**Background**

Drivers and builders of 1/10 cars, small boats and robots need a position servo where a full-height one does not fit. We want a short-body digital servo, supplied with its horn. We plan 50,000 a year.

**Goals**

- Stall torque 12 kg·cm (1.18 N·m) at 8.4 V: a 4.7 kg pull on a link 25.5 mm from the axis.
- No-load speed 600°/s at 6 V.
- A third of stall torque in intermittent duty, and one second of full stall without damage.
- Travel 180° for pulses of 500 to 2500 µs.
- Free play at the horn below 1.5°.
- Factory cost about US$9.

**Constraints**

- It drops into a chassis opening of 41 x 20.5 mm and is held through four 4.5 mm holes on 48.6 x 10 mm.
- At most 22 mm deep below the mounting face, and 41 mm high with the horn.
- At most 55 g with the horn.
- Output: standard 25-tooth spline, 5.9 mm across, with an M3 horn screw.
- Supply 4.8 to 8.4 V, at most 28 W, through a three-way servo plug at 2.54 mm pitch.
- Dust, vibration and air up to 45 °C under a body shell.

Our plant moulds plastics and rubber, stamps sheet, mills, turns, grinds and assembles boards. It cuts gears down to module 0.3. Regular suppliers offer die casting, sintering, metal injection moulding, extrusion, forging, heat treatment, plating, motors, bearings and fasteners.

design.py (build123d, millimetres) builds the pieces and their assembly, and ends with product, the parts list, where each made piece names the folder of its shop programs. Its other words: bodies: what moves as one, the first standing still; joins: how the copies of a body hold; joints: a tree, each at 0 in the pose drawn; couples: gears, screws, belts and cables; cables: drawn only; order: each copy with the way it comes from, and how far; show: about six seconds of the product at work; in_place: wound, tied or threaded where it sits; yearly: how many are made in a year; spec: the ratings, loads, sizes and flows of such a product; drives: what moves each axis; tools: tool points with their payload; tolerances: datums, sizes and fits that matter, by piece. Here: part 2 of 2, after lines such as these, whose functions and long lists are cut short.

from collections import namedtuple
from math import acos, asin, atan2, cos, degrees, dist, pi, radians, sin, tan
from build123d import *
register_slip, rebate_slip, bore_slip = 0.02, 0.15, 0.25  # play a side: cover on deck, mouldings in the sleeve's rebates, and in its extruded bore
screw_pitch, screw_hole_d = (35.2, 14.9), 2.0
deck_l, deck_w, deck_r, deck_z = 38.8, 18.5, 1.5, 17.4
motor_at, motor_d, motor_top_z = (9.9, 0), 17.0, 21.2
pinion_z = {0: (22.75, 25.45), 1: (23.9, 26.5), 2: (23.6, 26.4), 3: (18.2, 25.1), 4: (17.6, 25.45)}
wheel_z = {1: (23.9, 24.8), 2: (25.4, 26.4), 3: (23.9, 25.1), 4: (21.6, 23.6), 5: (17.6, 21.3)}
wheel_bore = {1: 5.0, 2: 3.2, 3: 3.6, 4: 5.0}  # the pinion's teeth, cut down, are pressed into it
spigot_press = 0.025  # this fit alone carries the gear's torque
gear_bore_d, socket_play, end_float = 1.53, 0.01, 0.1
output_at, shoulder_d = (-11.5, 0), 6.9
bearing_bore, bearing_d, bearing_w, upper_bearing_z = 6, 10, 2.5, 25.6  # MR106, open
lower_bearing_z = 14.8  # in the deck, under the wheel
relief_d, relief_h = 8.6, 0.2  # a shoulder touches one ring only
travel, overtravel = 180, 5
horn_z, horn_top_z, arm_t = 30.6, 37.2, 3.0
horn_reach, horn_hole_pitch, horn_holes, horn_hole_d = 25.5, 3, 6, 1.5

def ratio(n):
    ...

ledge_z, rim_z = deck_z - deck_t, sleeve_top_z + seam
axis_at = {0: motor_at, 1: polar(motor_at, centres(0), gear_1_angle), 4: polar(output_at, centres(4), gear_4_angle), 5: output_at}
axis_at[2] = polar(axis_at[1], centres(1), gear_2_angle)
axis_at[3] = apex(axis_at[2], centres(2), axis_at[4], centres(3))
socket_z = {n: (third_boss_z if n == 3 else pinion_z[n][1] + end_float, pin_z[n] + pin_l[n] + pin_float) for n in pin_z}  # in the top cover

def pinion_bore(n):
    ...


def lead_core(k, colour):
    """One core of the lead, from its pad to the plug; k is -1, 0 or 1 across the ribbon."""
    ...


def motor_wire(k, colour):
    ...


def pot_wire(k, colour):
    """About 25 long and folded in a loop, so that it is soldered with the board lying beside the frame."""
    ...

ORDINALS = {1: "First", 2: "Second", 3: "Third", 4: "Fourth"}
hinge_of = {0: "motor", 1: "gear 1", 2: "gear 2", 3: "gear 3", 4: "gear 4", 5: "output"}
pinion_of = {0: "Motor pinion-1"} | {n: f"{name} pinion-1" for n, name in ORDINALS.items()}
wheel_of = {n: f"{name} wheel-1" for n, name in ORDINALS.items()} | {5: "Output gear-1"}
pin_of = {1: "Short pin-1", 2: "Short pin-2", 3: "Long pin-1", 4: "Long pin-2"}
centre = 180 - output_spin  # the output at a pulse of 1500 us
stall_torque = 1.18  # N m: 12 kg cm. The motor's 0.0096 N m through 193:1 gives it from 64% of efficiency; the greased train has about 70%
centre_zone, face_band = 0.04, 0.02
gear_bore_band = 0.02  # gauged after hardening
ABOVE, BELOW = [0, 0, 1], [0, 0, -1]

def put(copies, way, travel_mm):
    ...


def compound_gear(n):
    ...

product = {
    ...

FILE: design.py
    "joints": [
        # The controller's range, 500 to 2500 us; the lug meets the cover's stop blocks 5 degrees beyond each end.
        {"name": "output", "type": "hinge", "on": "case", "moves": "output", "at": [*output_at, upper_bearing_z], "axis": ABOVE,
         "range": [centre - travel / 2, centre + travel / 2]},
        *[{"name": hinge_of[n], "type": "hinge", "on": "case", "moves": hinge_of[n], "at": [*axis_at[n], pinion_z[n][0]], "axis": ABOVE} for n in (4, 3, 2, 1, 0)],
    ],
    "couples": [{"follows": hinge_of[n], "drive": hinge_of[n + 1], "ratio": -ratio(n), "between": [pinion_of[n], wheel_of[n + 1]]} for n in (4, 3, 2, 1, 0)],
    "tools": [{"on": "Horn-1", "at": [output_at[0] + horn_reach, 0, horn_top_z], "payload_kg": round(120 / horn_reach, 1)}],
    # Peak is stall at 8.4 V (1.0 N m at 6 V); speed is the least without load at 6 V (up to 965 at 8.4 V); rated is for intermittent duty.
    "drives": [{"joint": "output", "by": ["Motor-1", "Motor rotor-1"], "rated": stall_torque / 3, "peak": stall_torque, "speed": 600, "brake": False}],
    # Supply: 4.8 to 8.4 V from the receiver, 1.4 A at the rated torque and at most 3.3 A for one second of stall (3.2 A at 6 V), by the lead's red and brown cores (22 AWG) to J1; the orange core brings the pulse.
    # 3.3 V, 10 mA: from regulator U2, for controller U1 and the potentiometer.
    # Motor: H-bridge Q1 to Q4 with gate driver U3, by two wires of 26 AWG from J2. U1 switches it with 1 us of dead time and brakes by both low sides.
    # Overload: U1 reads the shunt through its own amplifier, and its comparator ends each pulse at 3.8 A, at stall and in reversal.
    # U1 also shortens the pulses so that their mean, smoothed by capacitors at J1, draws no more than 3.3 A from the supply. Both limits are trimmed at the final test.
    # After one second of stall the pulse limit falls to 1.3 A; at 85 C on its own sensor U1 stops the drive.
    # Potentiometer: three wires from J3, its wiper to U1's converter. There is no stop button: the drive ends with the supply.
    "cables": [
        lead_core(-1, "#f2a413"), lead_core(0, "#d01c22"), lead_core(1, "#4a2226"),
        motor_wire(0, "red"), motor_wire(1, "black"),
        pot_wire(0, "red"), pot_wire(1, "yellow"), pot_wire(2, "black"),
    ],
    "order": [
        {"put": ["Frame-1"]},
        put(list(pin_of.values()), ABOVE, 10),  # the short ones are pressed down to an anvil under the platform
        put(["Bearing inner ring-1", "Bearing outer ring-1"], ABOVE, 8),
        {"group": "motor", "steps": [{"put": ["Motor-1", "Motor rotor-1"]}, put(["Motor pinion-1"], ABOVE, 6)]},
        put(["@motor"], BELOW, 25),
        put(["Motor screw-1", "Motor screw-2"], ABOVE, 8),
        put(["Potentiometer-1", "Potentiometer shaft-1"], BELOW, 22),
        put(["Potentiometer screw-1", "Potentiometer screw-2"], BELOW, 15),
        # The lead and the potentiometer's wires are soldered with the board beside the open frame; it is then laid on its keys, and the motor's wires are soldered in view.
        put(["Board-1"], BELOW, 8),
        # Plug and grommet pass through the sleeve. Heat paste joins the motor's can to the sleeve's sides; the paste is no piece
        put(["Sleeve-1"], BELOW, 18),
        put(["Grommet-1"], BELOW, 8),
        put(["Output gear-1"], ABOVE, 14),
        # Pins and teeth take a synthetic lithium grease with MoS2, NLGI 1 (friction 0.1); the grease is no piece
        *[step for n in (4, 3, 1, 2) for step in (compound_gear(n), put([f"@{hinge_of[n]}"], ABOVE, 18))],
        put(["Bearing inner ring-2", "Bearing outer ring-2"], ABOVE, 12),
        put(["Top cover-1"], ABOVE, 22),
        put(["Bottom cover-1"], BELOW, 8),
        put([f"Case screw-{k}" for k in (1, 2, 3, 4)], BELOW, 26),
        put(["Horn-1"], ABOVE, 8),
        put(["Horn screw-1"], ABOVE, 10),
        put(["Plug-1"], ABOVE, 10),  # it comes crimped on the lead, which is threaded through the grommet and soldered before the board goes in
        {"put": ["Twist tie-1"], "in_place": "tied"},
    ],
    "show": [
        {"move": {"output": centre}, "seconds": 0.8},
        {"move": {"output": centre + travel / 2}, "seconds": 1.4},
        {"move": {"output": centre - travel / 2}, "seconds": 2.4},
        {"move": {"output": 0}, "seconds": 1.2},
    ],
    "tolerances": {
        "Frame": {"datums": [[-2, -8, deck_z], [0, deck_w / 2, rim_z + 0.3], [-deck_l / 2, 4, rim_z + 0.3]], "features": [
            {"at": [*motor_at, motor_top_z + 0.8], "position": centre_zone},
            {"at": [*output_at, lower_bearing_z + 1], "size": "H7", "position": centre_zone},
            {"at": [output_at[0] + (relief_d + bearing_d) / 4, 0, lower_bearing_z], "place": face_band},
            *[{"at": [*axis_at[n], pinion_z[n][0] - 1], "size": "H7", "position": centre_zone} for n in ORDINALS],
            *[{"at": [axis_at[n][0] + 1.3, axis_at[n][1], pinion_z[n][0]], "place": face_band} for n in ORDINALS]]},
        "Top cover": {"datums": [[screw_pitch[0] / 2 - 1.3, screw_pitch[1] / 2, deck_z], [0, deck_w / 2 + register_slip, rim_z + 0.3], [-deck_l / 2 - register_slip, 4, rim_z + 0.3]], "features": [
            {"at": [*output_at, upper_bearing_z + 1], "size": "H7", "position": centre_zone},
            {"at": [output_at[0] + (relief_d + bearing_d) / 4, 0, upper_bearing_z + bearing_w + end_float], "place": face_band},
            *[{"at": [*axis_at[n], socket_z[n][0] + 0.7], "size": "H8", "position": centre_zone} for n in ORDINALS],
            *[{"at": [axis_at[n][0] - 1.3, axis_at[n][1], pinion_z[n][1] + end_float], "place": face_band} for n in ORDINALS]]},
        **{f"{name} pinion": {"features": [
            {"at": [0, 0, 1], "d": gear_bore_d, "size": [0, gear_bore_band]},
            {"at": [0, 0, sum(wheel_z[n]) / 2 - pinion_z[n][0]], "d": wheel_bore[n] + spigot_press, "size": "h6"}]} for n, name in ORDINALS.items()},
        **{f"{name} wheel": {"features": [{"at": [0, 0, 0.5], "d": wheel_bore[n], "size": "H7" if n < 3 else "H6"}]} for n, name in ORDINALS.items()},
        "Motor pinion": {"features": [{"at": [0, 0, 1], "d": pinion_bore(0), "size": "H7"}]},
    },
    "spec": {
        "grams": 48,
        "volts": 8.4, "watts": 28,
        "use": "vehicle",
        "loads": [
            {"joint": "output", "newton_metres": stall_torque},
            {"on": "Horn-1", "newtons": round(1000 * stall_torque / horn_reach), "way": [0, 1, 0], "at": [output_at[0] + horn_reach, 0, horn_top_z]},
        ],
    },
}
